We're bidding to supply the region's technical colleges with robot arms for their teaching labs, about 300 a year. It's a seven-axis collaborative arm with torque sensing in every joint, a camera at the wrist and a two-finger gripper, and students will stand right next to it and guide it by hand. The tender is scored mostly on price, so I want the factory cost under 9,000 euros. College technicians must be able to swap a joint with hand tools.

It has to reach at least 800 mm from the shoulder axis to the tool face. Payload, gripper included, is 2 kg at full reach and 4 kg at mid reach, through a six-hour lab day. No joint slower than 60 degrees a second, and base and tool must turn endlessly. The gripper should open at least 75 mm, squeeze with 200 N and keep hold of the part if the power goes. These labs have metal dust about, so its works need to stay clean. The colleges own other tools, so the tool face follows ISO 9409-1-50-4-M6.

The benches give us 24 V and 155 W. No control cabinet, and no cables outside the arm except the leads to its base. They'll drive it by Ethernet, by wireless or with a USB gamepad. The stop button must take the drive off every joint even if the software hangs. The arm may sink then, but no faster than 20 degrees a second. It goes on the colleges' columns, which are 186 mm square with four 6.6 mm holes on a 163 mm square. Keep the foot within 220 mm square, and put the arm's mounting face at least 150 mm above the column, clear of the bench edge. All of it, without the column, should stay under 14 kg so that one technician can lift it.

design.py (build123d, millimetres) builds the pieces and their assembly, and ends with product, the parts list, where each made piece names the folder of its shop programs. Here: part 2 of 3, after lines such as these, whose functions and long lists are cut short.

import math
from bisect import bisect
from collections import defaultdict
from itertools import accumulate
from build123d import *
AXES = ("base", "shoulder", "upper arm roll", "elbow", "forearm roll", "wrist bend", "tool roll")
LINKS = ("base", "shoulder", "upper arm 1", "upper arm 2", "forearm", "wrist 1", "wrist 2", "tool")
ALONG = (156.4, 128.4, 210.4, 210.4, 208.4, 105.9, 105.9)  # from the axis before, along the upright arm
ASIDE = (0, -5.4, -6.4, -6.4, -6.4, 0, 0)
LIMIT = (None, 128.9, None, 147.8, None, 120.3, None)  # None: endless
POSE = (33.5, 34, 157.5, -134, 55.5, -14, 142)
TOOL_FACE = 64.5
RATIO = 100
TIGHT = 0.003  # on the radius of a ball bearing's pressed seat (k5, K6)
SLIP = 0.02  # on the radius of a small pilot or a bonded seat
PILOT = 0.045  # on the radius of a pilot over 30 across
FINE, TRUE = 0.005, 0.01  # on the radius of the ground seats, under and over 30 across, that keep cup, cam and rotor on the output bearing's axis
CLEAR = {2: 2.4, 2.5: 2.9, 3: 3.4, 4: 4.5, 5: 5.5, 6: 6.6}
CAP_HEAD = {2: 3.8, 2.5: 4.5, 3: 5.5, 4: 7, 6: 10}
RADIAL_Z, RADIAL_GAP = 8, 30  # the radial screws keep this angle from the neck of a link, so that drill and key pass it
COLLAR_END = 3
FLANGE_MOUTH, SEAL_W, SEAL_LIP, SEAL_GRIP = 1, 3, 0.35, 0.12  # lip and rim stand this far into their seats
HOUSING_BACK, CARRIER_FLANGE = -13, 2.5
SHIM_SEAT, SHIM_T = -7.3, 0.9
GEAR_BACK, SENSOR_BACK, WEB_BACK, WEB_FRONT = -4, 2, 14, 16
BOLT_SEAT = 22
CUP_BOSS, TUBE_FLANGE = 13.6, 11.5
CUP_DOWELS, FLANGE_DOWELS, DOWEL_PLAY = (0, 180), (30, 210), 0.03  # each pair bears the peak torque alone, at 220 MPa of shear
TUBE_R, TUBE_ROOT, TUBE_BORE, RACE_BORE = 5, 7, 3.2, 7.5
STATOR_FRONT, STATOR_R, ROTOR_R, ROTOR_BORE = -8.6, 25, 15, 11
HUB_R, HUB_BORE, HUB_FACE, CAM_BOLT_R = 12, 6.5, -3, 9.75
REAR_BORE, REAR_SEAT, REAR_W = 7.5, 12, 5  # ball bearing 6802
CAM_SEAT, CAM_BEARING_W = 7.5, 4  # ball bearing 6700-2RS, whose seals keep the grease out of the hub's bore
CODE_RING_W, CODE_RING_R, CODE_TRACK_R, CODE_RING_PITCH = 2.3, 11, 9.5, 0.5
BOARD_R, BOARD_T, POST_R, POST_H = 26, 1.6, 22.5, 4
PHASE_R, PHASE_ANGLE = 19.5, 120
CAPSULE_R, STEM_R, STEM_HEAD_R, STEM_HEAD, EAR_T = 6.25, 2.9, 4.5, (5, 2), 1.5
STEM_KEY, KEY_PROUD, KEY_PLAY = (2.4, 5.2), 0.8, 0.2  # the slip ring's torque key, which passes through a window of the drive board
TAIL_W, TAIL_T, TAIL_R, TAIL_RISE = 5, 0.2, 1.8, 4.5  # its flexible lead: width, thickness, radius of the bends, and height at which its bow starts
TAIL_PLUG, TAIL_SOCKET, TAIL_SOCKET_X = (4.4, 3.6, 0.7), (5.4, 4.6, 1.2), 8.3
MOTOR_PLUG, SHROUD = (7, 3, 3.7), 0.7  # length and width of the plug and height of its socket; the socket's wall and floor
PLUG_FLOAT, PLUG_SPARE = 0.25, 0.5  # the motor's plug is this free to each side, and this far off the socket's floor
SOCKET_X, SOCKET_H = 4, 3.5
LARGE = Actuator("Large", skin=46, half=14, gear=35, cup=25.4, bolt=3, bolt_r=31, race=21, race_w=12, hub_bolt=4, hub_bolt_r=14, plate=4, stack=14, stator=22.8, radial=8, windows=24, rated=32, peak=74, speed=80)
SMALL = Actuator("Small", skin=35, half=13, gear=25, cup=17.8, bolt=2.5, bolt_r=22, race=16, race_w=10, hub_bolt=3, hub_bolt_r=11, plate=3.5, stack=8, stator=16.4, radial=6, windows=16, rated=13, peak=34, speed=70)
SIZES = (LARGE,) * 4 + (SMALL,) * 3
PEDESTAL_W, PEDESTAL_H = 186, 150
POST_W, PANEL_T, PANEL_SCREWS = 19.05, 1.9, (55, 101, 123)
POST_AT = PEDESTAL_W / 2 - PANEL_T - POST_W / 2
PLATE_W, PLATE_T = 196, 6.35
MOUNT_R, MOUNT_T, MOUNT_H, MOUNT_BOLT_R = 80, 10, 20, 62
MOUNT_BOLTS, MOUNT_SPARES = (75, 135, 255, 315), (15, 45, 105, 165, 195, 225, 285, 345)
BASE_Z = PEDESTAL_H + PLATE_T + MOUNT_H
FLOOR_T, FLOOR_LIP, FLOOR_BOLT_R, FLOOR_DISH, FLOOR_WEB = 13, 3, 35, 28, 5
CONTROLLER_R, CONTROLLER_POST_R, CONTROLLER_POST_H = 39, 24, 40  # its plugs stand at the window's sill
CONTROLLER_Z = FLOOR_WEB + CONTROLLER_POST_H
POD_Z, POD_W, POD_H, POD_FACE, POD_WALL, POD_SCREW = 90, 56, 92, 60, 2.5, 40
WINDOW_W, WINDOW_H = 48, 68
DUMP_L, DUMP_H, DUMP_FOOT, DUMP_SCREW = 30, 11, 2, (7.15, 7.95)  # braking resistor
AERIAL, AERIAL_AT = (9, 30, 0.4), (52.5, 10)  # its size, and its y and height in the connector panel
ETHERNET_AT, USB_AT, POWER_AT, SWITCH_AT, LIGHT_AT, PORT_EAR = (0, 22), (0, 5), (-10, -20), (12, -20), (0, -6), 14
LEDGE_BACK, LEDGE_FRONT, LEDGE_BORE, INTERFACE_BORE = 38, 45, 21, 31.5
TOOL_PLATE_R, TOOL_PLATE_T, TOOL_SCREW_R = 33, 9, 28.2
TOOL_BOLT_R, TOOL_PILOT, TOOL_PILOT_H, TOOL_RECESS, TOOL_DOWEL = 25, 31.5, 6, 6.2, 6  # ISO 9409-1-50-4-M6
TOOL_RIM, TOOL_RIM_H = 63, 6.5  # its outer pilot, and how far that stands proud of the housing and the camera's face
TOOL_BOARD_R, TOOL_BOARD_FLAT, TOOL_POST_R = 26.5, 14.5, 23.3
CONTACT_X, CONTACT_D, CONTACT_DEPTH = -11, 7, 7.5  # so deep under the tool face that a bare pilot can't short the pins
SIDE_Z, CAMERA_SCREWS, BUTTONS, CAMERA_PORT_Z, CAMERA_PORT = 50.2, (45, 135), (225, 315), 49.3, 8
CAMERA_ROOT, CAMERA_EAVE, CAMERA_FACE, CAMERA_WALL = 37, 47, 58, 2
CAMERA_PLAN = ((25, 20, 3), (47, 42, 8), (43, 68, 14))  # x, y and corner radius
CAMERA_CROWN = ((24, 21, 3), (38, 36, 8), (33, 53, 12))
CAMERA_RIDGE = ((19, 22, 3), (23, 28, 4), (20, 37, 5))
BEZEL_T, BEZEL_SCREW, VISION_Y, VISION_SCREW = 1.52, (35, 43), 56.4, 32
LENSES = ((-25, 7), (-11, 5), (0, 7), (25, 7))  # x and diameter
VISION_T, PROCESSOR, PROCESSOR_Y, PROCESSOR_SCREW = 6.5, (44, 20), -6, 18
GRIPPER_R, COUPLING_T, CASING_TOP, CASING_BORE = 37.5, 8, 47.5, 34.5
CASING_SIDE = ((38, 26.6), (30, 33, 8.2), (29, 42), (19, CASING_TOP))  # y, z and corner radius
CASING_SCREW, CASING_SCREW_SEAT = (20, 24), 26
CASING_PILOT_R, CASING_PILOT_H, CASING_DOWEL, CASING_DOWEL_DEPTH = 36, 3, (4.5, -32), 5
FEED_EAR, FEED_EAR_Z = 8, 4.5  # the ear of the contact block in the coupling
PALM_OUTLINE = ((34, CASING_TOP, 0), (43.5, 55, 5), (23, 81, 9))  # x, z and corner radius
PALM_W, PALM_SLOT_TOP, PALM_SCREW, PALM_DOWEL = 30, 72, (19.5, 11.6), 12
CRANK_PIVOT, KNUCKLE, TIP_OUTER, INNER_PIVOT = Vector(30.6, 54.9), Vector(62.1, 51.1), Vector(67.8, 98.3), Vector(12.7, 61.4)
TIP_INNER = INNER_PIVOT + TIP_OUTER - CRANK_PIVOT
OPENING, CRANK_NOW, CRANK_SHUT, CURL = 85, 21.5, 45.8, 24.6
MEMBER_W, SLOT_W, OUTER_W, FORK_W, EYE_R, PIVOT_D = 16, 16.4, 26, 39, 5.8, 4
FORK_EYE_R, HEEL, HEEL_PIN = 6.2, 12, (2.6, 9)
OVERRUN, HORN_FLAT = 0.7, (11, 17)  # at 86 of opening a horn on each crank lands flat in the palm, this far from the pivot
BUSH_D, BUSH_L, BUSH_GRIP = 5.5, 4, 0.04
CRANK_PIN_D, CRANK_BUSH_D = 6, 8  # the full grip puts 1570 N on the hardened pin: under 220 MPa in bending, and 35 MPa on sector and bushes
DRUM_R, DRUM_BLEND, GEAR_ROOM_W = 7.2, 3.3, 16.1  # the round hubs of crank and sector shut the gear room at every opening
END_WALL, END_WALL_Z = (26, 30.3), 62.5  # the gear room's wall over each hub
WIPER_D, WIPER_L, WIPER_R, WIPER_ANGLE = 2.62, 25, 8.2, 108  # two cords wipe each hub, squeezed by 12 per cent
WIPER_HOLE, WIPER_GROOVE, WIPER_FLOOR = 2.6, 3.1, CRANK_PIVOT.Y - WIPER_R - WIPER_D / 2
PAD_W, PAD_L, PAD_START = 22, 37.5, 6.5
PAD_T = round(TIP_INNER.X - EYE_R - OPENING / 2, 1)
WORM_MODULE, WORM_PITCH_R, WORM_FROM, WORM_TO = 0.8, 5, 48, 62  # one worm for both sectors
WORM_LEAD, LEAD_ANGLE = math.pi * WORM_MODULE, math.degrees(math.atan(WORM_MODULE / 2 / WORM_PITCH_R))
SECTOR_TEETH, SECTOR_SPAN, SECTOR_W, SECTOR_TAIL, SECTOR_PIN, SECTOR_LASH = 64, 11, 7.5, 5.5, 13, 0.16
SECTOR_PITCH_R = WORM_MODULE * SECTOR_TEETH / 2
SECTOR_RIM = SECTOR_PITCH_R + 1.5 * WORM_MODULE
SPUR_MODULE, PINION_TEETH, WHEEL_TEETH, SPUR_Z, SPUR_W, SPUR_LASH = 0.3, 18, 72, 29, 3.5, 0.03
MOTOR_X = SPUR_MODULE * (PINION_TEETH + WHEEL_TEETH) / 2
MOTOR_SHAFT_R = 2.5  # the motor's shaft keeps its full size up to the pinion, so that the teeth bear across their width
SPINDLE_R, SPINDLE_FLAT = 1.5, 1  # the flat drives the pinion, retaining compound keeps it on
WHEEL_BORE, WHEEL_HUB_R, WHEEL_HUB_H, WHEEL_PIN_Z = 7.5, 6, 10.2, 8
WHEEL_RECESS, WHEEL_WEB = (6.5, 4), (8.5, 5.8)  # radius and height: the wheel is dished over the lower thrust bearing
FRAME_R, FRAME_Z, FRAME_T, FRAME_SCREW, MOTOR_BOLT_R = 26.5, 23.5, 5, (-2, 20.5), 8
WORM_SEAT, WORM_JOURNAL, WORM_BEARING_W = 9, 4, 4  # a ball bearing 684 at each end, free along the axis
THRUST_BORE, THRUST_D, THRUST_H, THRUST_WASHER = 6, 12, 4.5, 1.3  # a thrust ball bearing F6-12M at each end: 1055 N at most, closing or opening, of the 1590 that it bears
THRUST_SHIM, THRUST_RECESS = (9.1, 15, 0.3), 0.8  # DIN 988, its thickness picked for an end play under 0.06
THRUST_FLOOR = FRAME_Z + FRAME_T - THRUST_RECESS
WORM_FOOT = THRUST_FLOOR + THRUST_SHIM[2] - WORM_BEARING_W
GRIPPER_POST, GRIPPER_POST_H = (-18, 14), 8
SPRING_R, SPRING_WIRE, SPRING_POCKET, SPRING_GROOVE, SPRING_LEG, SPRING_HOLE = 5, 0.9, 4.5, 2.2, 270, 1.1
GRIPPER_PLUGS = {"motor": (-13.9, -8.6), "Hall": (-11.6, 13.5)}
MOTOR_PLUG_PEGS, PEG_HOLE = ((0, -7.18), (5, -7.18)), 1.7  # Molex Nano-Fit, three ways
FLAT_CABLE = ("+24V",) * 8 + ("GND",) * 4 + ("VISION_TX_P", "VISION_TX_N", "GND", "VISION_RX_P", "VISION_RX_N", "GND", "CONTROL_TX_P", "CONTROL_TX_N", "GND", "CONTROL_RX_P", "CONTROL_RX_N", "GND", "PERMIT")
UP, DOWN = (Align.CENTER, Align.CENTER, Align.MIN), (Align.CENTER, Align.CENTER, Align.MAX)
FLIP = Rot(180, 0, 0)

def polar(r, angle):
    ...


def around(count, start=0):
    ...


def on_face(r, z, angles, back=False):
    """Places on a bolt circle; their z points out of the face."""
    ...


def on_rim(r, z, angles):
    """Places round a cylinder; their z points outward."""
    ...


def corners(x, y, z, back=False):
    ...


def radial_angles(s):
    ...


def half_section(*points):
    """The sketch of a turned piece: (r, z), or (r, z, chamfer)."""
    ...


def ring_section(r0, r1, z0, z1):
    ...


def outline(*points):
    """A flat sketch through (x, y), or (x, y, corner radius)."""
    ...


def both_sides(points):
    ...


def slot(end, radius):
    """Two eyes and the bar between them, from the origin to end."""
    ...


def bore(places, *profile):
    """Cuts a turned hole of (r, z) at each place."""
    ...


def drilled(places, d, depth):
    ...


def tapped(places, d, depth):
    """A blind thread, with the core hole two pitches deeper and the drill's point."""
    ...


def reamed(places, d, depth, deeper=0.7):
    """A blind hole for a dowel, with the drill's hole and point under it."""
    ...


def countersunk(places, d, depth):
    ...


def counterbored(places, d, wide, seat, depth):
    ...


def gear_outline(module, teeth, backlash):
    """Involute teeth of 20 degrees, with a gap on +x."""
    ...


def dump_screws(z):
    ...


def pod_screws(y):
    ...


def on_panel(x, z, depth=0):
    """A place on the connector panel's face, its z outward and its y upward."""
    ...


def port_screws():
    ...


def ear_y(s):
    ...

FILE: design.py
def make_flexspline(s):
    boss, floor = s.hub_bolt_r + s.hub_bolt, WEB_FRONT - 0.8
    with BuildPart() as cup:
        revolve(half_section((s.cup - 0.3, GEAR_BACK), (s.cup + 0.35, GEAR_BACK), (s.cup + 0.35, SENSOR_BACK), (s.cup, SENSOR_BACK + 1), (s.cup, floor, 0.5), (boss, floor), (boss, WEB_FRONT), (RACE_BORE, WEB_FRONT),
                             (RACE_BORE, CUP_BOSS, 0.4), (boss, CUP_BOSS), (boss, floor - 0.4), (s.cup - 0.3, floor - 0.4, 0.3)), Axis.Z)
        drilled(on_face(s.hub_bolt_r, WEB_FRONT, around(6, 30)), CLEAR[s.hub_bolt], WEB_FRONT - CUP_BOSS)
        drilled(on_face(s.hub_bolt_r, WEB_FRONT, CUP_DOWELS), s.hub_bolt + DOWEL_PLAY, WEB_FRONT - CUP_BOSS)
    return cup.part


def make_wave_generator(s):
    with BuildPart() as cam:
        revolve(half_section((HUB_R, GEAR_BACK), (s.cup - 0.35, GEAR_BACK), (s.cup - 0.35, SENSOR_BACK, 0.4), (CAM_SEAT + FINE, SENSOR_BACK, 0.3), (CAM_SEAT + FINE, HUB_FACE), (HUB_R, HUB_FACE)), Axis.Z)
        drilled(on_face(CAM_BOLT_R, SENSOR_BACK, around(4)), CLEAR[2], SENSOR_BACK - HUB_FACE)
    return cam.part


def plug_outline(play=0):
    """The motor's plug, keyed by one cut corner."""
    x, y = MOTOR_PLUG[0] / 2 + play, MOTOR_PLUG[1] / 2 + play
    return outline((-x, -y), (x, -y), (x, y - 1.2), (x - 1.2, y), (-x, y))


def make_motor_socket():
    """Its sprung contacts follow the plug, so the board is placed by its screws alone."""
    with BuildPart() as socket:
        Box(*(size + 2 * (PLUG_FLOAT + SHROUD) for size in MOTOR_PLUG[:2]), MOTOR_PLUG[2], align=UP)
        extrude(Pos(0, 0, SHROUD) * plug_outline(PLUG_FLOAT), MOTOR_PLUG[2], mode=Mode.SUBTRACT)
        chamfer(socket.faces().sort_by(Axis.Z)[-1].inner_wires()[0].edges(), 0.3)
    return socket.part


def make_slip_socket():
    with BuildPart() as socket:
        Box(*TAIL_SOCKET, align=UP)
        with Locations((0, 0, TAIL_SOCKET[2])):
            Box(*TAIL_PLUG, align=DOWN, mode=Mode.SUBTRACT)
        chamfer(socket.faces().sort_by(Axis.Z)[-1].inner_wires()[0].edges(), 0.2)
    return socket.part


def make_stator(s):
    """Its windings end in a rigid plug, whose neck clocks it in the carrier."""
    terminal = Pos(*polar(PHASE_R, PHASE_ANGLE), s.back)
    with BuildPart() as stator:
        revolve(half_section((ROTOR_R + 0.4, s.motor_mid - s.stack / 2), (STATOR_R, s.motor_mid - s.stack / 2, 0.3), (STATOR_R, s.motor_mid + s.stack / 2), (ROTOR_R + 0.4, s.motor_mid + s.stack / 2)), Axis.Z)
        with Locations((0, 0, s.motor_mid)):
            with PolarLocations(PHASE_R, 12):
                Box(6, 7.5, s.stator)
        revolve(ring_section(ROTOR_R + 1, STATOR_R - 1.6, s.stator_back, s.stator_back + 1), Axis.Z)
        with Locations(terminal):
            Cylinder(3.95, s.stator_back + 0.5 - s.back, align=UP)
        extrude(terminal * plug_outline(), SHROUD + PLUG_SPARE - POST_H)
    return stator.part


def make_rotor(s):
    with BuildPart() as rotor:
        revolve(half_section((ROTOR_BORE, s.motor_mid - s.stack / 2 - 1), (ROTOR_R, s.motor_mid - s.stack / 2 - 1), (ROTOR_R, s.motor_mid + s.stack / 2 + 1), (ROTOR_BORE, s.motor_mid + s.stack / 2 + 1, 0.3)), Axis.Z)
    return rotor.part


def make_motor_encoder():
    """An optical code disc, which leaves the output's magnet undisturbed. It is also the nut that clamps the rear bearing, with two notches for its key."""
    with BuildPart() as ring:
        revolve(half_section((REAR_BORE, 0), (CODE_RING_R, 0), (CODE_RING_R, 1.6), (8.7, 1.6), (8.7, CODE_RING_W), (REAR_BORE, CODE_RING_W)), Axis.Z)
        drilled(on_face(CODE_RING_R, CODE_RING_W, around(2, 90)), 1.4, CODE_RING_W)
    return ring.part


def make_lip_seal(shaft, seat, width):
    outside = seat + SEAL_GRIP
    with BuildPart() as seal:
        revolve(half_section((shaft + 0.7, 0), (outside, 0), (outside, width, 0.3), (outside - 1, width), (outside - 1, 1), (shaft + 1.2, 1), (shaft + 0.5, width - 0.3), (shaft - SEAL_LIP, width - 0.8)), Axis.Z)
    return seal.part


def make_seal(s):
    return make_lip_seal(s.nose, s.gear + 4.5, SEAL_W)


def make_slip_capsule(s):
    """The slip ring's turning part, with two ears and the flat cable's socket."""
    low, high = (s.front - depth for depth in STEM_HEAD)
    with BuildPart() as capsule:
        revolve(half_section((STEM_R + 0.05, WEB_BACK), (CAPSULE_R, WEB_BACK, 0.4), (CAPSULE_R, s.front), (0, s.front), (0, high), (STEM_HEAD_R + 0.05, high), (STEM_HEAD_R + 0.05, low), (STEM_R + 0.05, low)), Axis.Z)
        with BuildSketch(Plane.XY.offset(s.front)):
            SlotCenterToCenter(2 * ear_y(s), 6, rotation=90)
        extrude(amount=EAR_T)
        with Locations((0, 0, s.front)):
            Box(2 * SOCKET_X, len(FLAT_CABLE) + 6, SOCKET_H, align=UP)
        drilled(on_face(ear_y(s), s.front + EAR_T, (90, 270)), CLEAR[2], EAR_T)
    return capsule.part


def make_slip_stem(s):
    """The slip ring's fixed part, captive in the capsule's bearing. Its key takes the brushes' drag into the drive board's window, where it floats along the axis and to all sides."""
    shoulder = s.board + 1
    with BuildPart() as stem:
        revolve(ring_section(0, STEM_R, shoulder, s.front - STEM_HEAD[1] - 0.05), Axis.Z)
        revolve(ring_section(0, STEM_HEAD_R, s.front - STEM_HEAD[0] + 0.05, s.front - STEM_HEAD[1] - 0.05), Axis.Z)  # the bearing
        with BuildSketch(Plane.XY.offset(shoulder)):
            RectangleRounded(*STEM_KEY, 0.4)
        extrude(amount=s.board - BOARD_T - KEY_PROUD - shoulder)
        chamfer(stem.faces().sort_by(Axis.Z)[0].edges(), 0.3)
    return stem.part


def make_slip_tail():
    """The slip ring's flexible printed lead. It is threaded straight through tube and window, and then bowed over to its socket, so no force of the joint reaches a contact."""
    def side(off):
        r, level = TAIL_R, TAIL_SOCKET[2] + TAIL_T / 2
        return [Edge.make_line((-off, KEY_PROUD), (-off, TAIL_RISE)), Edge.make_three_point_arc((-off, TAIL_RISE), (r, TAIL_RISE + r + off), (2 * r + off, TAIL_RISE)),
                Edge.make_line((2 * r + off, TAIL_RISE), (2 * r + off, level + r)), Edge.make_tangent_arc((2 * r + off, level + r), (0, -1), (3 * r, level + off)),
                Edge.make_line((3 * r, level + off), (TAIL_SOCKET_X + TAIL_SOCKET[0] / 2, level + off))]

    upper, lower = side(TAIL_T / 2), side(-TAIL_T / 2)
    bow = Face(Wire([*upper, Edge.make_line(upper[-1] @ 1, lower[-1] @ 1), *reversed(lower), Edge.make_line(lower[0] @ 0, upper[0] @ 0)]))
    with BuildPart() as tail:
        extrude(Plane.XZ * bow, TAIL_W / 2, both=True)
        with Locations((TAIL_SOCKET_X, 0, TAIL_SOCKET[2])):
            Box(TAIL_SOCKET[0], TAIL_W, TAIL_T + 0.4, align=UP)
            Box(*TAIL_PLUG, align=DOWN)
    return tail.part


# ================================================================ Tool interface and camera
def interface_section():
    s, seat, front = SMALL, TOOL_FACE - TOOL_PLATE_T, TOOL_FACE - TOOL_RIM_H
    return half_section((s.seat, COLLAR_END, 0.5), (s.collar, COLLAR_END, 0.3), (s.collar, s.half), (s.skin, s.half, 0.3), (s.skin, front, 0.3), (TOOL_PLATE_R, front, 0.3), (TOOL_PLATE_R, seat),
                        (INTERFACE_BORE, seat), (INTERFACE_BORE, LEDGE_FRONT), (LEDGE_BORE, LEDGE_FRONT, 0.5), (LEDGE_BORE, LEDGE_BACK, 0.5), (s.seat, LEDGE_BACK))


def make_interface_housing():
    with BuildPart() as housing:
        revolve(interface_section(), Axis.Z)
        countersunk(on_rim(SMALL.head, RADIAL_Z, radial_angles(SMALL)), 3, 3)
        drilled(on_face(TOOL_SCREW_R, LEDGE_FRONT, around(8, 22.5)), 2.5, LEDGE_FRONT - LEDGE_BACK)
        drilled(on_face(TOOL_POST_R, LEDGE_FRONT, around(3, 60)), 2, LEDGE_FRONT - LEDGE_BACK)
        drilled(on_rim(SMALL.skin, SIDE_Z, CAMERA_SCREWS), CLEAR[3], 4.5)
        drilled(on_rim(SMALL.skin, SIDE_Z, BUTTONS), 5.1, 4.5)
        drilled(on_rim(SMALL.skin, CAMERA_PORT_Z, [90]), CAMERA_PORT, 4.5)
    return housing.part


def tool_plate_section():
    r, rim, back, front = TOOL_PLATE_R - PILOT, TOOL_RIM / 2, TOOL_FACE - TOOL_PLATE_T, TOOL_FACE - TOOL_RIM_H
    return half_section((0, back), (r, back, 0.5), (r, front, 0.3), (rim, front), (rim, TOOL_FACE, 0.3), (TOOL_PILOT / 2, TOOL_FACE, 0.4), (TOOL_PILOT / 2, TOOL_FACE - TOOL_RECESS), (0, TOOL_FACE - TOOL_RECESS))


def make_tool_plate():
    """The tool face, with the bolts, the H7 recess, the H7 pin hole and the outer pilot of ISO 9409-1-50-4-M6. The contacts lie below the recess's floor.
    Against dust, film on the back closes the threads and the pin hole, and silicone the gap round the contacts."""
    with BuildPart() as plate:
        revolve(tool_plate_section(), Axis.Z)
        drilled(on_face(TOOL_BOLT_R, TOOL_FACE, around(4)), 6, TOOL_PLATE_T)
        drilled(on_face(TOOL_BOLT_R, TOOL_FACE, [45]), TOOL_DOWEL + 0.01, TOOL_PLATE_T)
        counterbored(on_face(TOOL_SCREW_R, TOOL_FACE, around(8, 22.5)), 2.5, CAP_HEAD[2.5] + 0.3, 5.5, TOOL_PLATE_T)
        drilled([Pos(CONTACT_X, 0, TOOL_FACE)], CONTACT_D + 0.5, TOOL_PLATE_T)
    return plate.part


def make_tool_board():
    with BuildPart() as board:
        with BuildSketch():
            Circle(TOOL_BOARD_R)
            with Locations((TOOL_BOARD_FLAT, 0)):
                Rectangle(20, 60, align=(Align.MIN, Align.CENTER), mode=Mode.SUBTRACT)
        extrude(amount=BOARD_T)
        drilled(on_face(TOOL_POST_R, BOARD_T, around(3, 60)), 2.2, BOARD_T)
    return board.part


def make_contact_block(high):
    with BuildPart() as block:
        revolve(half_section((0, 0), (CONTACT_D / 2, 0), (CONTACT_D / 2, high, 0.5), (0, high)), Axis.Z)
    return block.part


def make_wrist_button():
    with BuildPart() as button:
        revolve(half_section((0, -6), (2.5, -6), (2.5, 0), (4, 0), (4, 0.8, 0.3), (2.5, 0.8), (2.5, 1.6, 0.4), (0, 1.6)), Axis.Z)
    return button.part


def camera_plan(points, z, less=0):
    face = both_sides(points)
    return Pos(0, 0, z) * (Face(face.outer_wire().offset_2d(-less)) if less else face)


def make_camera_housing():
    """Without vents, which would let metal dust in."""
    bosses = [Pos(side * BEZEL_SCREW[0], BEZEL_SCREW[1], CAMERA_FACE - BEZEL_T) for side in (1, -1)]
    roof = ((CAMERA_PLAN, CAMERA_EAVE), (CAMERA_CROWN, CAMERA_ROOT + 4), (CAMERA_RIDGE, CAMERA_ROOT))
    with BuildPart() as room:
        loft([camera_plan(points, z + CAMERA_WALL) for points, z in roof])
        extrude(camera_plan(CAMERA_PLAN, CAMERA_ROOT, CAMERA_WALL), 30, mode=Mode.INTERSECT)
        extrude(camera_plan(CAMERA_PLAN, CAMERA_EAVE + CAMERA_WALL, CAMERA_WALL), 20)
        Cylinder(SMALL.skin + CAMERA_WALL, 200, mode=Mode.SUBTRACT)
        with Locations(on_rim(SMALL.skin, SIDE_Z, CAMERA_SCREWS)):
            Cylinder(4, 7, align=UP, mode=Mode.SUBTRACT)
        drilled(bosses, 8, 20)
    with BuildPart() as housing:
        loft([camera_plan(points, z) for points, z in roof])
        extrude(camera_plan(CAMERA_PLAN, CAMERA_EAVE), CAMERA_FACE - CAMERA_EAVE)
        Cylinder(SMALL.skin, 200, mode=Mode.SUBTRACT)
        add(room.part, mode=Mode.SUBTRACT)
        drilled(bosses, 4, 6)
        drilled([at * FLIP for at in on_rim(SMALL.skin - 1, SIDE_Z, CAMERA_SCREWS)], 4, 6.5)
        drilled(on_rim(SMALL.skin + 3, CAMERA_PORT_Z, [90]), CAMERA_PORT, 5)
    return housing.part


def make_camera_bezel():
    """Silicone fills the gap round its edge once it is screwed on."""
    with BuildPart() as bezel:
        extrude(camera_plan(CAMERA_PLAN, 0, CAMERA_WALL + 0.3), BEZEL_T)
        Cylinder(SMALL.skin + CAMERA_WALL + 0.3, 10, mode=Mode.SUBTRACT)
        for x, d in LENSES:
            drilled([Pos(x, VISION_Y, BEZEL_T)], d + 0.5, BEZEL_T)
        drilled([Pos(side * BEZEL_SCREW[0], BEZEL_SCREW[1], BEZEL_T) for side in (1, -1)], CLEAR[3], BEZEL_T)
        drilled([Pos(side * VISION_SCREW, VISION_Y, BEZEL_T) for side in (1, -1)], CLEAR[2], BEZEL_T)
    return bezel.part


def make_vision_module():
    """Stereo pair, projector and colour camera on one carrier."""
    with BuildPart() as module:
        with BuildSketch():
            RectangleRounded(70, 11, 2)
        extrude(amount=-VISION_T)
        for x, d in LENSES:
            with Locations((x, 0)):
                Cylinder(d / 2, BEZEL_T, align=UP)
        drilled(vision_threads(), 2, VISION_T)
    return module.part


def vision_threads():
    return on_face(VISION_SCREW, 0, around(2)) + on_face(PROCESSOR_SCREW, 0, around(2))


def make_vision_processor():
    """Plugs onto the back of the cameras' carrier, works out the depth, and sends both video streams by Ethernet from its flat cable's socket."""
    with BuildPart() as processor:
        with Locations((0, PROCESSOR_Y)):
            Box(*PROCESSOR, BOARD_T, align=DOWN)
            Box(26, 12, BOARD_T + 1.5, align=DOWN)
        with Locations((0, PROCESSOR_Y - PROCESSOR[1] / 2 + 4)):
            Box(10, 5, 2, align=(Align.CENTER, Align.MIN, Align.MIN))
        drilled(on_face(PROCESSOR_SCREW, 0, around(2)), CLEAR[2], BOARD_T)
    return processor.part


# ================================================================ Gripper
def coupling_section():
    rim = COUPLING_T + CASING_PILOT_H - 0.2
    return half_section((0, -TOOL_PILOT_H), (TOOL_PILOT / 2 - PILOT, -TOOL_PILOT_H, 0.3), (TOOL_PILOT / 2 - PILOT, 0), (GRIPPER_R, 0, 0.8),
                        (GRIPPER_R, rim, 0.3), (CASING_PILOT_R + PILOT, rim, 0.5), (CASING_PILOT_R + PILOT, COUPLING_T), (0, COUPLING_T))


def make_gripper_coupling():
    """Mates with ISO 9409-1-50-4-M6. Its rim centres the casing, and a dowel clocks it."""
    with BuildPart() as coupling:
        revolve(coupling_section(), Axis.Z)
        counterbored(on_face(TOOL_BOLT_R, COUPLING_T, around(4)), 6, 11, 4, COUPLING_T)
        drilled(on_face(TOOL_BOLT_R, COUPLING_T, [45]), TOOL_DOWEL - 0.02, COUPLING_T)
        drilled([Pos(*CASING_DOWEL, COUPLING_T)], 2.98, COUPLING_T)
        drilled(corners(*CASING_SCREW, COUPLING_T), 4, COUPLING_T)
        drilled([Pos(CONTACT_X, 0, COUPLING_T)], CONTACT_D + 0.1, COUPLING_T + TOOL_PILOT_H)
        extrude(Pos(CONTACT_X, 0, FEED_EAR_Z) * slot((FEED_EAR, 0), CONTACT_D / 2 + 0.25), COUPLING_T, mode=Mode.SUBTRACT)
        tapped([Pos(CONTACT_X + FEED_EAR, 0, FEED_EAR_Z)], 2, 5.5)
    return coupling.part


def make_feed_through():
    """Carries the four contacts through the coupling, and reaches past its pilot to the sunk pins."""
    with BuildPart() as block:
        revolve(half_section((0, -CONTACT_DEPTH), (CONTACT_D / 2, -CONTACT_DEPTH, 0.5), (CONTACT_D / 2, COUPLING_T, 0.5), (0, COUPLING_T)), Axis.Z)
        extrude(Pos(0, 0, FEED_EAR_Z) * slot((FEED_EAR, 0), CONTACT_D / 2 + 0.15), EAR_T)
        drilled([Pos(FEED_EAR, 0, FEED_EAR_Z + EAR_T)], CLEAR[2], EAR_T)
    return block.part


def casing_section():
    step = COUPLING_T + CASING_PILOT_H
    return half_section((0, COUPLING_T), (CASING_PILOT_R, COUPLING_T, 0.5), (CASING_PILOT_R, step), (GRIPPER_R, step, 0.3), (GRIPPER_R, CASING_TOP), (0, CASING_TOP))


def frame_screws(z):
    return [Pos(FRAME_SCREW[0], side * FRAME_SCREW[1], z) * FLIP for side in (1, -1)]


def palm_dowels(z):
    return [Pos(side * PALM_DOWEL, side * PALM_SCREW[1], z) for side in (1, -1)]


def make_gripper_casing():
    deck = FRAME_Z + FRAME_T
    with BuildPart() as casing:
        revolve(casing_section(), Axis.Z)
        extrude(Plane.YZ * both_sides(((CASING_SIDE[0][0], 0), *CASING_SIDE)), 50, both=True, mode=Mode.INTERSECT)
        with BuildSketch(Plane.XY.offset(COUPLING_T)) as room:
            Circle(CASING_BORE)
            with Locations(*corners(*CASING_SCREW, 0), CASING_DOWEL):
                Circle(4, mode=Mode.SUBTRACT)
            fillet([v for v in room.vertices() if abs(v.Y) > 1], 4.2)
        extrude(amount=FRAME_Z + 2 - COUPLING_T, mode=Mode.SUBTRACT)
        bore([Pos(0, 0, FRAME_Z) * FLIP], (FRAME_R + PILOT, 0), (FRAME_R + PILOT, -FRAME_T), (11.4, -FRAME_T), (11.4, FRAME_Z - CASING_TOP))
        with BuildSketch(Plane.XY.offset(deck)):
            RectangleRounded(55, 13, 4.2)
        extrude(amount=CASING_TOP - deck, mode=Mode.SUBTRACT)
        with BuildSketch(Plane.XY.offset(WIPER_FLOOR)):
            with PolarLocations(CRANK_PIVOT.X, 2):
                SlotCenterToCenter(WIPER_L, WIPER_GROOVE, rotation=90)
        extrude(amount=WIPER_D, mode=Mode.SUBTRACT)
        counterbored(corners(*CASING_SCREW, CASING_TOP), 4, 7.5, CASING_TOP - CASING_SCREW_SEAT, CASING_TOP)
        counterbored(corners(*PALM_SCREW, deck, back=True), 3, 6, 5, CASING_TOP - deck)
        tapped(frame_screws(deck), 3, 6.5)
        drilled(palm_dowels(CASING_TOP), 3 + DOWEL_PLAY, CASING_TOP - deck)
        reamed([Pos(*CASING_DOWEL, COUPLING_T) * FLIP], 3 + DOWEL_PLAY, CASING_DOWEL_DEPTH, deeper=0)
    return casing.part


def on_cheek(point, y):
    """A place on a cheek of the palm, its z outward."""
    return Pos(point.X, y, point.Y) * Rot(-math.copysign(90, y), 0, 0)


def wiper_holes():
    at = CRANK_PIVOT + Vector(polar(WIPER_R, WIPER_ANGLE))
    return [on_cheek(Vector(side * at.X, at.Y), -PALM_W / 2) for side in (1, -1)]


def make_wiper_cord():
    with BuildPart() as cord:
        Cylinder(WIPER_D / 2, WIPER_L, align=DOWN)
    return cord.part


def make_gripper_palm():
    """A closed gear room. Only the cranks' hubs pass its end walls, each between two wiper cords."""
    leg = INNER_PIVOT + Vector(polar(SPRING_R, SPRING_LEG))
    groove = Solid.revolve(ring_section(SPRING_R - SPRING_GROOVE / 2, SPRING_R + SPRING_GROOVE / 2, -SPRING_POCKET, 0), 360, Axis.Z)  # leaves a boss, so the whole cheek holds the pivot
    with BuildPart() as palm:
        extrude(Plane.XZ * both_sides(PALM_OUTLINE), PALM_W / 2, both=True)
        mouths = both_sides(((50, 40), (50, 90), (END_WALL[1], 90), (END_WALL[1], END_WALL_Z)))
        extrude(Plane.XZ * mouths, GEAR_ROOM_W / 2, both=True, mode=Mode.SUBTRACT)
        with BuildSketch(Plane.XY.offset(END_WALL_Z)):
            RectangleRounded(2 * END_WALL[0], GEAR_ROOM_W, 4.2)
        extrude(amount=PALM_SLOT_TOP - END_WALL_Z, mode=Mode.SUBTRACT)
        with BuildSketch(Plane.XY.offset(PALM_SLOT_TOP)):
            with Locations((15, 0), (-15, 0)):
                SlotOverall(16, 9)
        extrude(amount=5.2, mode=Mode.SUBTRACT)
        bore([Pos(0, 0, PALM_SLOT_TOP) * FLIP], (WORM_SEAT / 2 + SLIP, 0), (WORM_SEAT / 2 + SLIP, -WORM_BEARING_W - 0.3))
        bore(wiper_holes(), (WIPER_HOLE / 2, 0), (WIPER_HOLE / 2, -WIPER_L), (0, -WIPER_L - 0.3 * WIPER_HOLE))
        tapped(corners(*PALM_SCREW, CASING_TOP, back=True), 3, 7)
        reamed([at * FLIP for at in palm_dowels(CASING_TOP)], 2.98, 4.5)
        for turn in (Rot(0, 0, 0), Rot(0, 0, 180)):
            for pivot, d in ((CRANK_PIVOT, CRANK_PIN_D), (INNER_PIVOT, PIVOT_D)):
                drilled([turn * on_cheek(pivot, PALM_W / 2)], d - 0.02, PALM_W)
            add(turn * on_cheek(INNER_PIVOT, -PALM_W / 2) * groove, mode=Mode.SUBTRACT)
            drilled([turn * on_cheek(leg, -PALM_W / 2)], SPRING_HOLE, PALM_W / 2)
    return palm.part


def frame_section():
    top, seat, recess = FRAME_Z + FRAME_T, WORM_SEAT / 2 + SLIP, THRUST_SHIM[1] / 2 + PILOT
    return half_section((seat, FRAME_Z), (FRAME_R, FRAME_Z, 0.3), (FRAME_R, top, 0.4), (recess, top, 0.3), (recess, THRUST_FLOOR), (seat, THRUST_FLOOR, 0.3))


def motor_screws(z):
    return [Pos(MOTOR_X, 0) * at for at in on_face(MOTOR_BOLT_R, z, around(3))]


def gripper_posts(z):
    return [Pos(GRIPPER_POST[0], side * GRIPPER_POST[1], z) * FLIP for side in (1, -1)]


def make_gear_frame():
    with BuildPart() as frame:
        revolve(frame_section(), Axis.Z)
        drilled([Pos(MOTOR_X, 0, FRAME_Z + FRAME_T)], 8.02, FRAME_T)
        countersunk(motor_screws(FRAME_Z + FRAME_T), 2.5, FRAME_T)
        drilled(frame_screws(FRAME_Z), CLEAR[3], FRAME_T)
        drilled(gripper_posts(FRAME_Z), 2, FRAME_T)
    return frame.part


def make_gripper_motor():
    seat = MOTOR_SHAFT_R + 0.05
    with BuildPart() as motor:
        revolve(half_section((0, -15), (20, -15, 1), (20, 0), (4, 0), (4, 2), (seat, 2), (seat, -10), (0, -10)), Axis.Z)
        drilled(on_face(MOTOR_BOLT_R, 0, around(3)), 2.5, 4.5)
    return motor.part


def make_gripper_motor_shaft():
    step, end = SPUR_Z - FRAME_Z, SPUR_Z + SPUR_W - FRAME_Z
    with BuildPart() as shaft:
        revolve(half_section((0, -9.95), (MOTOR_SHAFT_R, -9.95), (MOTOR_SHAFT_R, step, 0.5), (SPINDLE_R, step), (SPINDLE_R, end, 0.3), (0, end)), Axis.Z)
        with Locations((SPINDLE_FLAT, 0, step)):
            Box(SPINDLE_R, 2 * SPINDLE_R, SPUR_W, align=(Align.MIN, Align.CENTER, Align.MIN), mode=Mode.SUBTRACT)
    return shaft.part


def pinion_bore():
    r, flat = SPINDLE_R + SLIP, SPINDLE_FLAT + SLIP
    ends = [(flat, side * math.sqrt(r * r - flat * flat)) for side in (1, -1)]
    return Face(Wire([Edge.make_three_point_arc(ends[0], (-r, 0), ends[1]), Edge.make_line(*reversed(ends))]))


def pinion_section():
    return ring_section(0, SPUR_MODULE * (PINION_TEETH / 2 + 1), 0, SPUR_W)


def make_pinion():
    with BuildPart() as pinion:
        extrude(gear_outline(SPUR_MODULE, PINION_TEETH, SPUR_LASH), SPUR_W)
        extrude(pinion_bore(), SPUR_W, both=True, mode=Mode.SUBTRACT)
    return pinion.part


def wheel_section():
    tip, (recess, deep), (web, high) = SPUR_MODULE * (WHEEL_TEETH / 2 + 1), WHEEL_RECESS, WHEEL_WEB
    return half_section((recess, 0), (tip, 0), (tip, SPUR_W), (web, SPUR_W), (web, high, 0.5), (WHEEL_HUB_R, high), (WHEEL_HUB_R, WHEEL_HUB_H), (WHEEL_BORE / 2, WHEEL_HUB_H), (WHEEL_BORE / 2, deep), (recess, deep))

def make_spur_wheel():
    with BuildPart() as wheel:
        extrude(gear_outline(SPUR_MODULE, WHEEL_TEETH, SPUR_LASH), SPUR_W)
        Cylinder(*WHEEL_WEB, align=UP)
        chamfer(wheel.edges().sort_by(Axis.Z)[-1], 0.5)
        Cylinder(WHEEL_HUB_R, WHEEL_HUB_H, align=UP)
        Cylinder(*WHEEL_RECESS, align=UP, mode=Mode.SUBTRACT)
        drilled([Pos(0, 0, WHEEL_HUB_H)], WHEEL_BORE, WHEEL_HUB_H)
        drilled(on_rim(WHEEL_HUB_R, WHEEL_PIN_Z, [0]), 1.98, 2 * WHEEL_HUB_R)
    return wheel.part


def worm_journals(spare=0):
    """Radius, start and end of the seats for the lower ball bearing, the two thrust bearings and the upper ball bearing."""
    journal, thrust, low = WORM_JOURNAL / 2 + TIGHT + spare, THRUST_BORE / 2 - SLIP / 2 + spare, WORM_FOOT + WORM_BEARING_W
    return [(journal, WORM_FOOT, low), (thrust, low, low + THRUST_H), (thrust, PALM_SLOT_TOP - THRUST_H, PALM_SLOT_TOP), (journal, PALM_SLOT_TOP, PALM_SLOT_TOP + WORM_BEARING_W)]


def worm_section(spare=0):
    (journal, foot, low), (thrust, _, heel), (_, collar, high), (_, _, top) = worm_journals(spare)
    seat, tip, neck = WHEEL_BORE / 2 - 0.015, WORM_PITCH_R + WORM_MODULE, 3.9
    return half_section((0, foot), (journal, foot, 0.3), (journal, low), (thrust, low, 0.3), (thrust, heel), (seat, heel), (seat, WORM_FROM), (tip, WORM_FROM), (tip, WORM_TO), (neck, WORM_TO),
                        (neck, collar), (thrust, collar), (thrust, high, 0.3), (journal, high), (journal, top, 0.3), (0, top))


def make_worm():
    """One right-hand start at 4.6 degrees, so it holds the grip by itself. A groove lies on +x at the height of the crank pivots."""
    half = lambda r: WORM_LEAD / 4 + (r - WORM_PITCH_R) * math.tan(math.radians(20))
    root, past = WORM_PITCH_R - 1.25 * WORM_MODULE, WORM_PITCH_R + 1.25 * WORM_MODULE
    groove = Solid.sweep(half_section((root, -half(root)), (past, -half(past)), (past, half(past)), (root, half(root))), Wire([Edge.make_helix(WORM_LEAD, WORM_LEAD, WORM_PITCH_R)]), is_frenet=True)
    with BuildPart() as worm:
        revolve(Rot(0, 0, 45) * worm_section(), Axis.Z)
        for turn in range(-4, 4):
            add(Pos(0, 0, CRANK_PIVOT.Y + turn * WORM_LEAD) * groove, mode=Mode.SUBTRACT, clean=False)
        drilled(on_rim(5, SPUR_Z + WHEEL_PIN_Z, [0]), 1.98, 10)
    return worm.part


def heading(a, b):
    return math.degrees(math.atan2((b - a).Y, (b - a).X))


CRANK_L, OUTER_L, INNER_L = (KNUCKLE - CRANK_PIVOT).length, (TIP_OUTER - KNUCKLE).length, (TIP_INNER - INNER_PIVOT).length
CRANK_WAY, OUTER_WAY, INNER_WAY = heading(CRANK_PIVOT, KNUCKLE), heading(KNUCKLE, TIP_OUTER), heading(INNER_PIVOT, TIP_INNER)
SPRING_END = INNER_WAY + CRANK_NOW + 185  # the leg presses on the side of its notch that straightens the finger
CRANK_FORK, CRANK_SLOT, OUTER_FORKS = SECTOR_PIN + SECTOR_TAIL + 3, SECTOR_W + 0.1, (EYE_R + 0.05, OUTER_L - 10)


def sector_way(finger):
    """The worm's thread lies half a lead apart on its two sides, so each sector's teeth stand a quarter of a pitch off the middle."""
    return 180 - CRANK_SHUT / 2 + (90 if finger == 1 else -90) / SECTOR_TEETH


def on_drum(plan):
    return [v for v in plan.vertices() if abs(Vector(v).length - DRUM_R) < 0.001]


def make_sector_blank(finger):
    half, tail = 180 * SECTOR_SPAN / SECTOR_TEETH, polar(SECTOR_PIN, CRANK_WAY - sector_way(finger))
    with BuildPart() as blank:
        with BuildSketch() as plan:
            Circle(SECTOR_RIM)
            Polygon((0, 0), polar(40, -half), polar(40, half), align=None, mode=Mode.INTERSECT)
            Circle(DRUM_R)
            add(slot(tail, SECTOR_TAIL))
            fillet(on_drum(plan), DRUM_BLEND)
        extrude(amount=SECTOR_W / 2, both=True)
        drilled([Pos(0, 0, SECTOR_W / 2)], CRANK_PIN_D + 0.03, SECTOR_W)
        drilled([Pos(*tail, SECTOR_W / 2)], 2.98, SECTOR_W)
    return blank.part


def sector_gap(z):
    """The tooth gap on +x, that far off the middle plane: what the worm's thread, widened by the backlash, sweeps out as the two roll together."""
    slope, rise, flanks = math.tan(math.radians(20)), WORM_LEAD / math.tau, []
    outside, root = WORM_PITCH_R - 2 * WORM_MODULE, math.sqrt((WORM_PITCH_R + 1.25 * WORM_MODULE) ** 2 - z * z)
    for side in (1, -1):
        points = []
        for u in (outside + (root - outside) * k / 5 for k in range(6)):  # from the worm's axis toward the sector's
            r = math.hypot(u, z)
            along = side * (WORM_LEAD / 4 + SECTOR_LASH / 2 - (r - WORM_PITCH_R) * slope) + rise * math.atan2(z, u)
            contact = (u - WORM_PITCH_R) / (side * slope * u / r + rise * z / r ** 2)
            points.append(Vector(CRANK_PIVOT.X - u, contact, z).rotate(Axis.Z, math.degrees((along - contact) / SECTOR_PITCH_R)))
        flanks.append(Edge.make_spline(points[::side], parameters=list(range(6))))
    return Wire([flanks[0], Edge.make_line(flanks[0] @ 1, flanks[1] @ 0), flanks[1], Edge.make_line(flanks[1] @ 1, flanks[0] @ 0)])


def make_worm_sector(finger):
    """A throated bronze wheel, whose teeth wrap the worm by 80 degrees and touch it along lines; its bore is its own bush.
    Full grip puts 300 MPa on the flanks and 55 of shear on the roots, where the bronze lasts at 425 and 90."""
    blank, gap = make_sector_blank(finger), Solid.make_loft([sector_gap((SECTOR_W / 2 + 0.1) * k / 4) for k in range(-4, 5)])
    with BuildPart() as sector:
        add(blank)
        Torus(CRANK_PIVOT.X, WORM_PITCH_R - WORM_MODULE, rotation=(0, 0, 180), mode=Mode.SUBTRACT)
        add([Rot(0, 0, 360 * (k - SECTOR_SPAN / 2) / SECTOR_TEETH) * gap for k in range(SECTOR_SPAN + 1)], mode=Mode.SUBTRACT)
    return sector.part


def make_crank():
    """Forked round its sector. The horn is the finger's open stop, so the teeth never meet the palm."""
    rise = PALM_SLOT_TOP - CRANK_PIVOT.Y
    horn = outline((0.5 - DRUM_R, -1), (-HORN_FLAT[0], rise), (-HORN_FLAT[1], rise), (-HORN_FLAT[1], rise - 7.5, 3), polar(DRUM_R, 215))
    with BuildPart() as crank:
        with BuildSketch() as plan:
            add(slot((CRANK_L, 0), EYE_R))
            Circle(DRUM_R)
            add(Rot(0, 0, OVERRUN - CRANK_WAY) * horn)
            fillet([v for v in on_drum(plan) if v.X > 0 or v.Y > -1], DRUM_BLEND)
        extrude(amount=MEMBER_W / 2, both=True)
        with BuildSketch(Plane.XZ):
            with Locations((CRANK_FORK, 0)):
                RectangleRounded(50, CRANK_SLOT, 2.9, align=(Align.MAX, Align.CENTER))
        extrude(amount=30, both=True, mode=Mode.SUBTRACT)
        drilled([Pos(0, 0, MEMBER_W / 2)], CRANK_BUSH_D, MEMBER_W)
        drilled([Pos(CRANK_L, 0, MEMBER_W / 2)], BUSH_D, MEMBER_W)
        drilled([Pos(SECTOR_PIN, 0, MEMBER_W / 2)], 2.98, MEMBER_W)
    return crank.part


def make_outer_link():
    """Forked at both ends. The floor of the lower fork runs out into a heel, which stops on the crank's back while the pads are parallel.
    The floor of the upper fork stops the curling fingertip short of dead centre."""
    with BuildPart() as link:
        with BuildSketch() as plan:
            add(slot((OUTER_L, 0), EYE_R))
            add(outline((0, 0), polar(EYE_R, 150), (1, HEEL, 3), (EYE_R + 5, HEEL, 3), (22, EYE_R), (22, 0)))
            fillet(plan.vertices().sort_by_distance((22, EYE_R, 0))[0], 8)
        extrude(amount=OUTER_W / 2, both=True)
        with Locations((OUTER_FORKS[0], 0)):
            Box(30, 60, SLOT_W, align=(Align.MAX, Align.CENTER, Align.CENTER), mode=Mode.SUBTRACT)
        with Locations((OUTER_FORKS[1], 0)):
            Box(30, 30, SLOT_W, align=(Align.MIN, Align.CENTER, Align.CENTER), mode=Mode.SUBTRACT)
        drilled([Pos(x, 0, OUTER_W / 2) for x in (0, OUTER_L)], PIVOT_D - 0.02, OUTER_W)
        drilled([Pos(*HEEL_PIN, OUTER_W / 2)], 2.98, OUTER_W)  # a flush pin in each cheek of the heel
    return link.part


def make_inner_link():
    """Its wide fork straddles the palm, its narrow one the fingertip."""
    waist = ((FORK_W / 2, -10), (FORK_W / 2, 30, 6), (OUTER_W / 2, 39, 6), (OUTER_W / 2, INNER_L + 10))
    side_view = Plane((0, 0, 0), (0, 0, 1), (0, 1, 0))
    with BuildPart() as link:
        with BuildSketch():
            add(slot((INNER_L, 0), FORK_EYE_R))
        extrude(amount=FORK_W / 2, both=True)
        extrude(side_view * both_sides(waist), 10, both=True, mode=Mode.INTERSECT)
        extrude(side_view * both_sides(((PALM_W / 2 + 0.2, -10), (PALM_W / 2 + 0.2, 25, 4.2))), 10, both=True, mode=Mode.SUBTRACT)
        extrude(side_view * both_sides(((SLOT_W / 2, INNER_L - 16, 4.2), (SLOT_W / 2, INNER_L + 10))), 10, both=True, mode=Mode.SUBTRACT)
        drilled([Pos(0, 0, FORK_W / 2)], BUSH_D, FORK_W)
        drilled([Pos(INNER_L, 0, FORK_W / 2)], PIVOT_D - 0.02, FORK_W)
        extrude(Pos(-SPRING_R, 0, PALM_W / 2) * slot((-5, 0), 0.7), 6, mode=Mode.SUBTRACT)
    return link.part


def make_fingertip():
    outer, top = TIP_OUTER - TIP_INNER, PAD_START + PAD_L
    back = outer + Vector(-outer.Y, outer.X).normalized() * EYE_R
    with BuildPart() as tip:
        with BuildSketch():
            add(slot(outer, EYE_R))
            add(outline((-EYE_R, 0), (outer.X, outer.Y), (back.X, back.Y), (0, back.Y - back.X * outer.Y / outer.X, 4.2), (0, top, 3), (-EYE_R, top)))
        extrude(amount=PAD_W / 2, both=True)
        for side in (1, -1):
            extrude(Pos(0, 0, side * MEMBER_W / 2) * outline((-10, -20), (30, -20), (30, 12), (1, 12), (1, PAD_START), (-10, PAD_START)), side * 4, mode=Mode.SUBTRACT)
        drilled([Pos(p.X, p.Y, PAD_W / 2) for p in (Vector(), outer)], BUSH_D, PAD_W)
    return tip.part


def make_finger_pad():
    with BuildPart() as pad:
        with BuildSketch():
            RectangleRounded(PAD_W, PAD_L, 2)
        extrude(amount=PAD_T)
    return pad.part


def make_finger_spring():
    """Four close coils round the inner pivot; one leg stands in the palm, the other in the inner link. Silicone seals the palm's hole round its leg."""
    with BuildPart() as spring:
        revolve(ring_section(SPRING_R - SPRING_WIRE / 2 - 0.05, SPRING_R + SPRING_WIRE / 2 + 0.05, 0, SPRING_POCKET), Axis.Z)
        with Locations(polar(SPRING_R, SPRING_LEG)):
            Cylinder(SPRING_WIRE / 2, 2.2, align=DOWN)
        with Locations((*polar(SPRING_R, SPRING_END), SPRING_POCKET)):
            Cylinder(SPRING_WIRE / 2, 2.5, align=UP)
    return spring.part


def make_gripper_board():
    with BuildPart() as board:
        with BuildSketch():
            Circle(CASING_BORE - 1.5)
            with Locations((-7, 0)):
                Rectangle(30, 36, align=(Align.MAX, Align.CENTER), mode=Mode.INTERSECT)
        extrude(amount=BOARD_T)
        drilled(gripper_posts(0), 2.2, BOARD_T)
        drilled([Pos(*GRIPPER_PLUGS["motor"]) * Pos(*peg, BOARD_T) for peg in MOTOR_PLUG_PEGS], PEG_HOLE, BOARD_T)
    return board.part


# ================================================================ Frames
FRAMES = [Pos(0, 0, BASE_Z)]
HOUSINGS, OUTPUTS = [], []
for axis, angle in enumerate(POSE):
    joint = FRAMES[-1] * Pos(ASIDE[axis], 0, ALONG[axis])
    FRAMES.append(joint * (Rot(angle, 0, 0) if axis % 2 else Rot(0, 0, angle)))
    lie = Rot(0, -90 * (axis % 2), 0)
    HOUSINGS.append(joint * lie * Rot(0, 0, 180))
    OUTPUTS.append(FRAMES[-1] * lie)
BASE, TOOL = FRAMES[0], FRAMES[-1]
HAND = TOOL * Pos(0, 0, TOOL_FACE)
X, Y, Z = Vector(1, 0, 0), Vector(0, 1, 0), Vector(0, 0, 1)


def point(frame, *p):
    return [round(v, 4) for v in (frame * Pos(*p)).position]


def way(frame, direction):
    return [round(v, 7) for v in (frame * Pos(direction)).position - frame.position]


# ================================================================ Copies, joins and order of assembly
places, placed, bodies = defaultdict(list), {}, {link: [] for link in LINKS}
joins, joints, couples, drives, loops, stops, springs, harnesses, actuators, order = ([] for _ in range(10))


def place(piece, body, at):
    places[piece].append(at)
    name = f"{piece}-{len(places[piece])}"
    placed[name] = at
    bodies.setdefault(body, []).append(name)
    return name


def put(steps, copies, frame, direction, travel=40):
    steps.append({"put": [copies] if isinstance(copies, str) else list(copies), **({"from": way(frame, direction), "travel": travel} if steps else {})})
    return copies


def fit(steps, piece, body, frame, direction, travel=40, at=Pos()):
    """Places one copy, and brings it in from that direction of the frame."""
    return put(steps, place(piece, body, frame * at), frame, direction, travel)


def fasten(steps, piece, body, frame, spots, travel=30):
    """Screws or pins, each along its own axis; parallel ones share a step."""
    copies = [place(piece, body, frame * at) for at in spots]
    parallel = all(at.z_axis.direction.dot(spots[0].z_axis.direction) > 0.999 for at in spots)
    for batch in [copies] if parallel else [[copy] for copy in copies]:
        put(steps, batch, placed[batch[0]], Z, travel)
    return copies


def bring(steps, name, group, frame, direction, travel):
    steps.append({"group": name, "steps": group})
    put(steps, "@" + name, frame, direction, travel)


def hinge(name, on, moves, frame, **more):
    joints.append({"name": name, "type": "hinge", "on": on, "moves": moves, "at": point(frame), "axis": way(frame, Z), **more})


def build_stand():
    fit(order, "Top plate", "base", Pos(0, 0, PEDESTAL_H), Z)
    put(order, [place("Pedestal post", "base", at) for at in corners(POST_AT, POST_AT, 0)], Pos(), -Z, 20)
    fasten(order, "Countersunk screw M6x16", "base", Pos(), corners(POST_AT, POST_AT, PEDESTAL_H + PLATE_T))
    for a in around(4):
        side = Rot(0, 0, a) * Pos(0, PANEL_T - PEDESTAL_W / 2) * Rot(90, 0, 0) * (Pos(0, PEDESTAL_H) * Rot(0, 0, 180) if a % 180 else Pos())
        fit(order, "Pedestal panel", "base", side, Z, 20)
        fasten(order, "Button screw M4x10", "base", side, [Pos(x, y, PANEL_T) for x in (-POST_AT, POST_AT) for y in PANEL_SCREWS], 15)


def build_base():
    steps = []
    fit(steps, "Base floor", "base", BASE, Z)
    fit(steps, "Braking resistor", "base", BASE, Z, at=Pos(0, 0, FLOOR_WEB))
    fasten(steps, "Cap screw M2x6", "base", BASE, dump_screws(FLOOR_WEB + DUMP_FOOT))
    fasten(steps, "Standoff M3x40", "base", BASE, on_face(CONTROLLER_POST_R, FLOOR_WEB, around(4, 45)))
    fit(steps, "Controller board", "base", BASE, Z, at=Pos(0, 0, CONTROLLER_Z))
    fasten(steps, "Button screw M3x6", "base", BASE, on_face(CONTROLLER_POST_R, CONTROLLER_Z + BOARD_T, around(4, 45)))
    fit(steps, "Base housing", "base", BASE, Z)
    fasten(steps, "Countersunk screw M3x6", "base", BASE, on_rim(LARGE.head, RADIAL_Z, radial_angles(LARGE)), 12)
    fit(steps, "Base band", "base", BASE, -Z, 50)  # shut in by the mount; it slides off to free the floor with the controller
    fit(steps, "Base mount", "base", BASE, -Z, at=Pos(0, 0, -MOUNT_H))
    fasten(steps, "Cap screw M6x20", "base", BASE, on_face(FLOOR_BOLT_R, 10 - MOUNT_H, around(4), back=True), 35)
    bring(order, "base", steps, BASE, Z, 20)
    fasten(order, "Cap screw M6x16", "base", BASE, on_face(MOUNT_BOLT_R, MOUNT_T - MOUNT_H, MOUNT_BOLTS))


def build_connector_panel():
    steps = []
    panel = fit(steps, "Connector panel", "base", BASE, Y)
    fit(steps, "Ethernet socket", "base", BASE * on_panel(*ETHERNET_AT, POD_WALL), -Z)
    fit(steps, "USB socket", "base", BASE * on_panel(*USB_AT, POD_WALL), -Z)
    fasten(steps, "Button screw M3x8", "base", BASE, port_screws())
    fit(steps, "Power socket", "base", BASE * on_panel(*POWER_AT), Z)
    fit(steps, "Power socket nut", "base", BASE * on_panel(*POWER_AT, POD_WALL + 3), -Z)
    joins.append([fit(steps, "Power switch", "base", BASE * on_panel(*SWITCH_AT) * Rot(0, 0, 90), Z), panel, "snap"])
    joins.append([fit(steps, "Status light", "base", BASE * on_panel(*LIGHT_AT, POD_WALL + 1), -Z), panel, "glue"])
    joins.append([fit(steps, "WLAN aerial", "base", BASE * Plane(((WINDOW_W + 1) / 2, AERIAL_AT[0], POD_Z + AERIAL_AT[1]), -Y, -X).location, X, 20), panel, "glue"])
    bring(order, "connector panel", steps, BASE, Y, 40)
    fasten(order, "Cap screw M3x8", "base", BASE, pod_screws(POD_FACE - 10))


def build_actuator(axis, into):
    s, n, name = SIZES[axis], axis + 1, AXES[axis]
    fixed, output, motor, here, there = LINKS[axis], LINKS[n], f"{name} rotor", HOUSINGS[axis], OUTPUTS[axis]
    own = lambda piece: f"{s.name} {piece}"
    steps, sensing, turning, sealing, driving, closing, reading = ([] for _ in range(7))

    fit(steps, own("housing"), fixed, here, Z)
    sensor = fit(sensing, own("torque sensor"), fixed, here, Z)
    gauge = place(own("strain gauge"), fixed, here)
    sensing.append({"put": [gauge], "in_place": "wound"})
    bring(steps, f"sensor {n}", sensing, here, -Z, 35)
    _, race = put(steps, [place(own("outer race"), fixed, here), place(own("inner race"), output, there)], here, Z, 15)
    fasten(steps, f"Cap screw M{s.bolt}x12", fixed, here, on_face(s.bolt_r, BOLT_SEAT, around(6)))
    dowels = fasten(steps, f"Dowel {s.hub_bolt}x{s.cup_dowel}", output, there, on_face(s.hub_bolt_r, TUBE_FLANGE + s.cup_dowel, CUP_DOWELS, back=True), 45)
    dowels += fasten(steps, f"Dowel {s.hub_bolt}x{s.flange_dowel}", output, there, on_face(s.hub_bolt_r, s.race_top - s.flange_dowel / 2, FLANGE_DOWELS))
    joins.extend([dowel, race, "press"] for dowel in dowels)
    cup = fit(steps, own("flexspline"), output, there, -Z)
    tube = fit(steps, own("centre tube"), output, there, -Z)
    fasten(steps, f"Cap screw M{s.hub_bolt}x12", output, there, on_face(s.hub_bolt_r, TUBE_FLANGE, around(6, 30), back=True), 45)
    fit(steps, own("circular spline"), fixed, here, -Z, 50)
    seat = there * Pos(0, 0, SENSOR_BACK - CAM_BEARING_W)
    cam_inner, _ = put(steps, [place("Cam bearing inner ring", output, seat), place("Cam bearing outer ring", motor, seat)], here, -Z, 50)

    hub = fit(turning, own("rotor hub"), motor, here, Z)
    rotor = fit(turning, own("motor rotor"), motor, here, -Z)
    cam = fit(turning, own("wave generator"), motor, here, Z)
    fasten(turning, "Cap screw M2x8", motor, here, on_face(CAM_BOLT_R, SENSOR_BACK, around(4)))
    bring(steps, f"rotor {n}", turning, here, -Z, 50)
    fasten(steps, f"Cap screw M{s.bolt}x10", fixed, here, on_face(s.bolt_r, GEAR_BACK, around(6, 30), back=True))  # crosswise, while the cam is turned
    shim = fit(sealing, own("shim"), fixed, here, Z)
    joins.append([fit(sealing, "Rotor lip seal", fixed, here, Z, 10, Pos(0, 0, SHIM_SEAT)), shim, "press"])
    bring(steps, f"shim {n}", sealing, here, -Z, 40)

    carrier = fit(driving, own("motor carrier"), fixed, here, Z)
    stator = fit(driving, own("motor stator"), fixed, here, Z)
    seat = here * Pos(0, 0, s.rear_bearing)
    _, rear_outer = put(driving, [place("Rear bearing inner ring", motor, seat), place("Rear bearing outer ring", fixed, seat)], here, -Z, 15)
    joins.append([fit(driving, "Retaining ring", fixed, seat, -Z, 10, Pos(0, 0, -0.55)), carrier, "snap"])
    bring(steps, f"motor {n}", driving, here, -Z, 40)
    fasten(steps, "Cap screw M2x6", fixed, here, on_face(s.gear + 3.7, HOUSING_BACK - CARRIER_FLANGE, around(4, 45), back=True))
    fit(steps, "Motor encoder ring", motor, here, -Z, 10, Pos(0, 0, s.shaft_end))  # once it is unscrewed, carrier, shim and rotor slide off in turn
    joins.append([fit(steps, "Output encoder ring", output, there, -Z, 10, Pos(0, 0, s.magnet)), tube, "glue"])

    flange = fit(closing, own("output flange"), output, there, Z)
    joins.append([fit(closing, own("lip seal"), output, there, -Z, 10, Pos(0, 0, FLANGE_MOUTH)), flange, "press"])
    bring(steps, f"flange {n}", closing, there, Z, 40)
    fasten(steps, f"Countersunk screw M{s.hub_bolt}x10", output, there, on_face(s.hub_bolt_r, s.front, around(6)))
    stem, capsule = put(steps, [place(own("slip ring stem"), fixed, here), place(own("slip ring capsule"), output, there)], here, Z, 80)
    fasten(steps, "Cap screw M2x6", output, there, on_face(ear_y(s), s.front + EAR_T, (90, 270)))
    board = fit(reading, "Drive board", fixed, here, Z, at=Pos(0, 0, s.board) * FLIP)
    outside = here * Pos(0, 0, s.board - BOARD_T) * FLIP
    socket = fit(reading, "Slip ring socket", fixed, outside, Z, 10, Pos(TAIL_SOCKET_X, 0))
    joins.extend([[socket, board, "solder"], [fit(reading, "Motor socket", fixed, here, Z, 10, Pos(*polar(PHASE_R, PHASE_ANGLE), s.board)), board, "solder"]])
    bring(steps, f"drive board {n}", reading, here, -Z, 15)
    fasten(steps, "Cap screw M2x6", fixed, here, on_face(POST_R, s.board - BOARD_T, around(3, 60), back=True))
    steps.append({"put": [place(own("slip ring lead"), fixed, outside)], "in_place": "threaded"})

    bring(into, f"actuator {n}", steps, here, Z, 50)
    joins.extend([[gauge, sensor, "glue"], [cam_inner, tube, "press"], [rear_outer, carrier, "press"], [rotor, hub, "glue"], [stator, carrier, "glue"]])
    hinge(name, fixed, output, there * FLIP if axis % 2 else there, **({"range": [-LIMIT[axis] - POSE[axis], LIMIT[axis] - POSE[axis]]} if LIMIT[axis] else {}))
    hinge(motor, fixed, motor, there * FLIP if axis % 2 else there)
    couples.append({"follows": motor, "drive": name, "ratio": -RATIO, "between": [cam, cup], "unit": True})
    drives.append({"joint": name, "by": [stator, rotor], "rated": s.rated, "peak": s.peak, "speed": s.speed, "brake": False})
    actuators.append({"board": board, "capsule": capsule, "gauge": gauge})


def screw_housing(axis, steps):
    fasten(steps, "Countersunk screw M3x6", LINKS[axis], HOUSINGS[axis], on_rim(SIZES[axis].head, -RADIAL_Z, radial_angles(SIZES[axis])), 10)


def shell_frame(axis):
    return FRAMES[axis + 1] * (Pos(ASIDE[axis + 1], 0, ALONG[axis + 1]) * Rot(0, 180, 0) if axis % 2 else Pos())


def build_link(axis, piece):
    """The shell from this axis to the next, and the next actuator. Each shell goes over a roll actuator and its flat cable first."""
    near, link, steps = SIZES[axis], LINKS[axis + 1], []
    fit(steps if axis % 2 else order, piece, link, shell_frame(axis), Z)
    if axis % 2:
        build_actuator(axis + 1, steps)
        screw_housing(axis + 1, steps)
        bring(order, link, steps, OUTPUTS[axis], Z, 40)
    fasten(order, "Countersunk screw M3x6", link, OUTPUTS[axis], on_rim(near.head, RADIAL_Z, radial_angles(near)), 10)
    if not axis % 2:
        build_actuator(axis + 1, order)
        screw_housing(axis + 1, order)
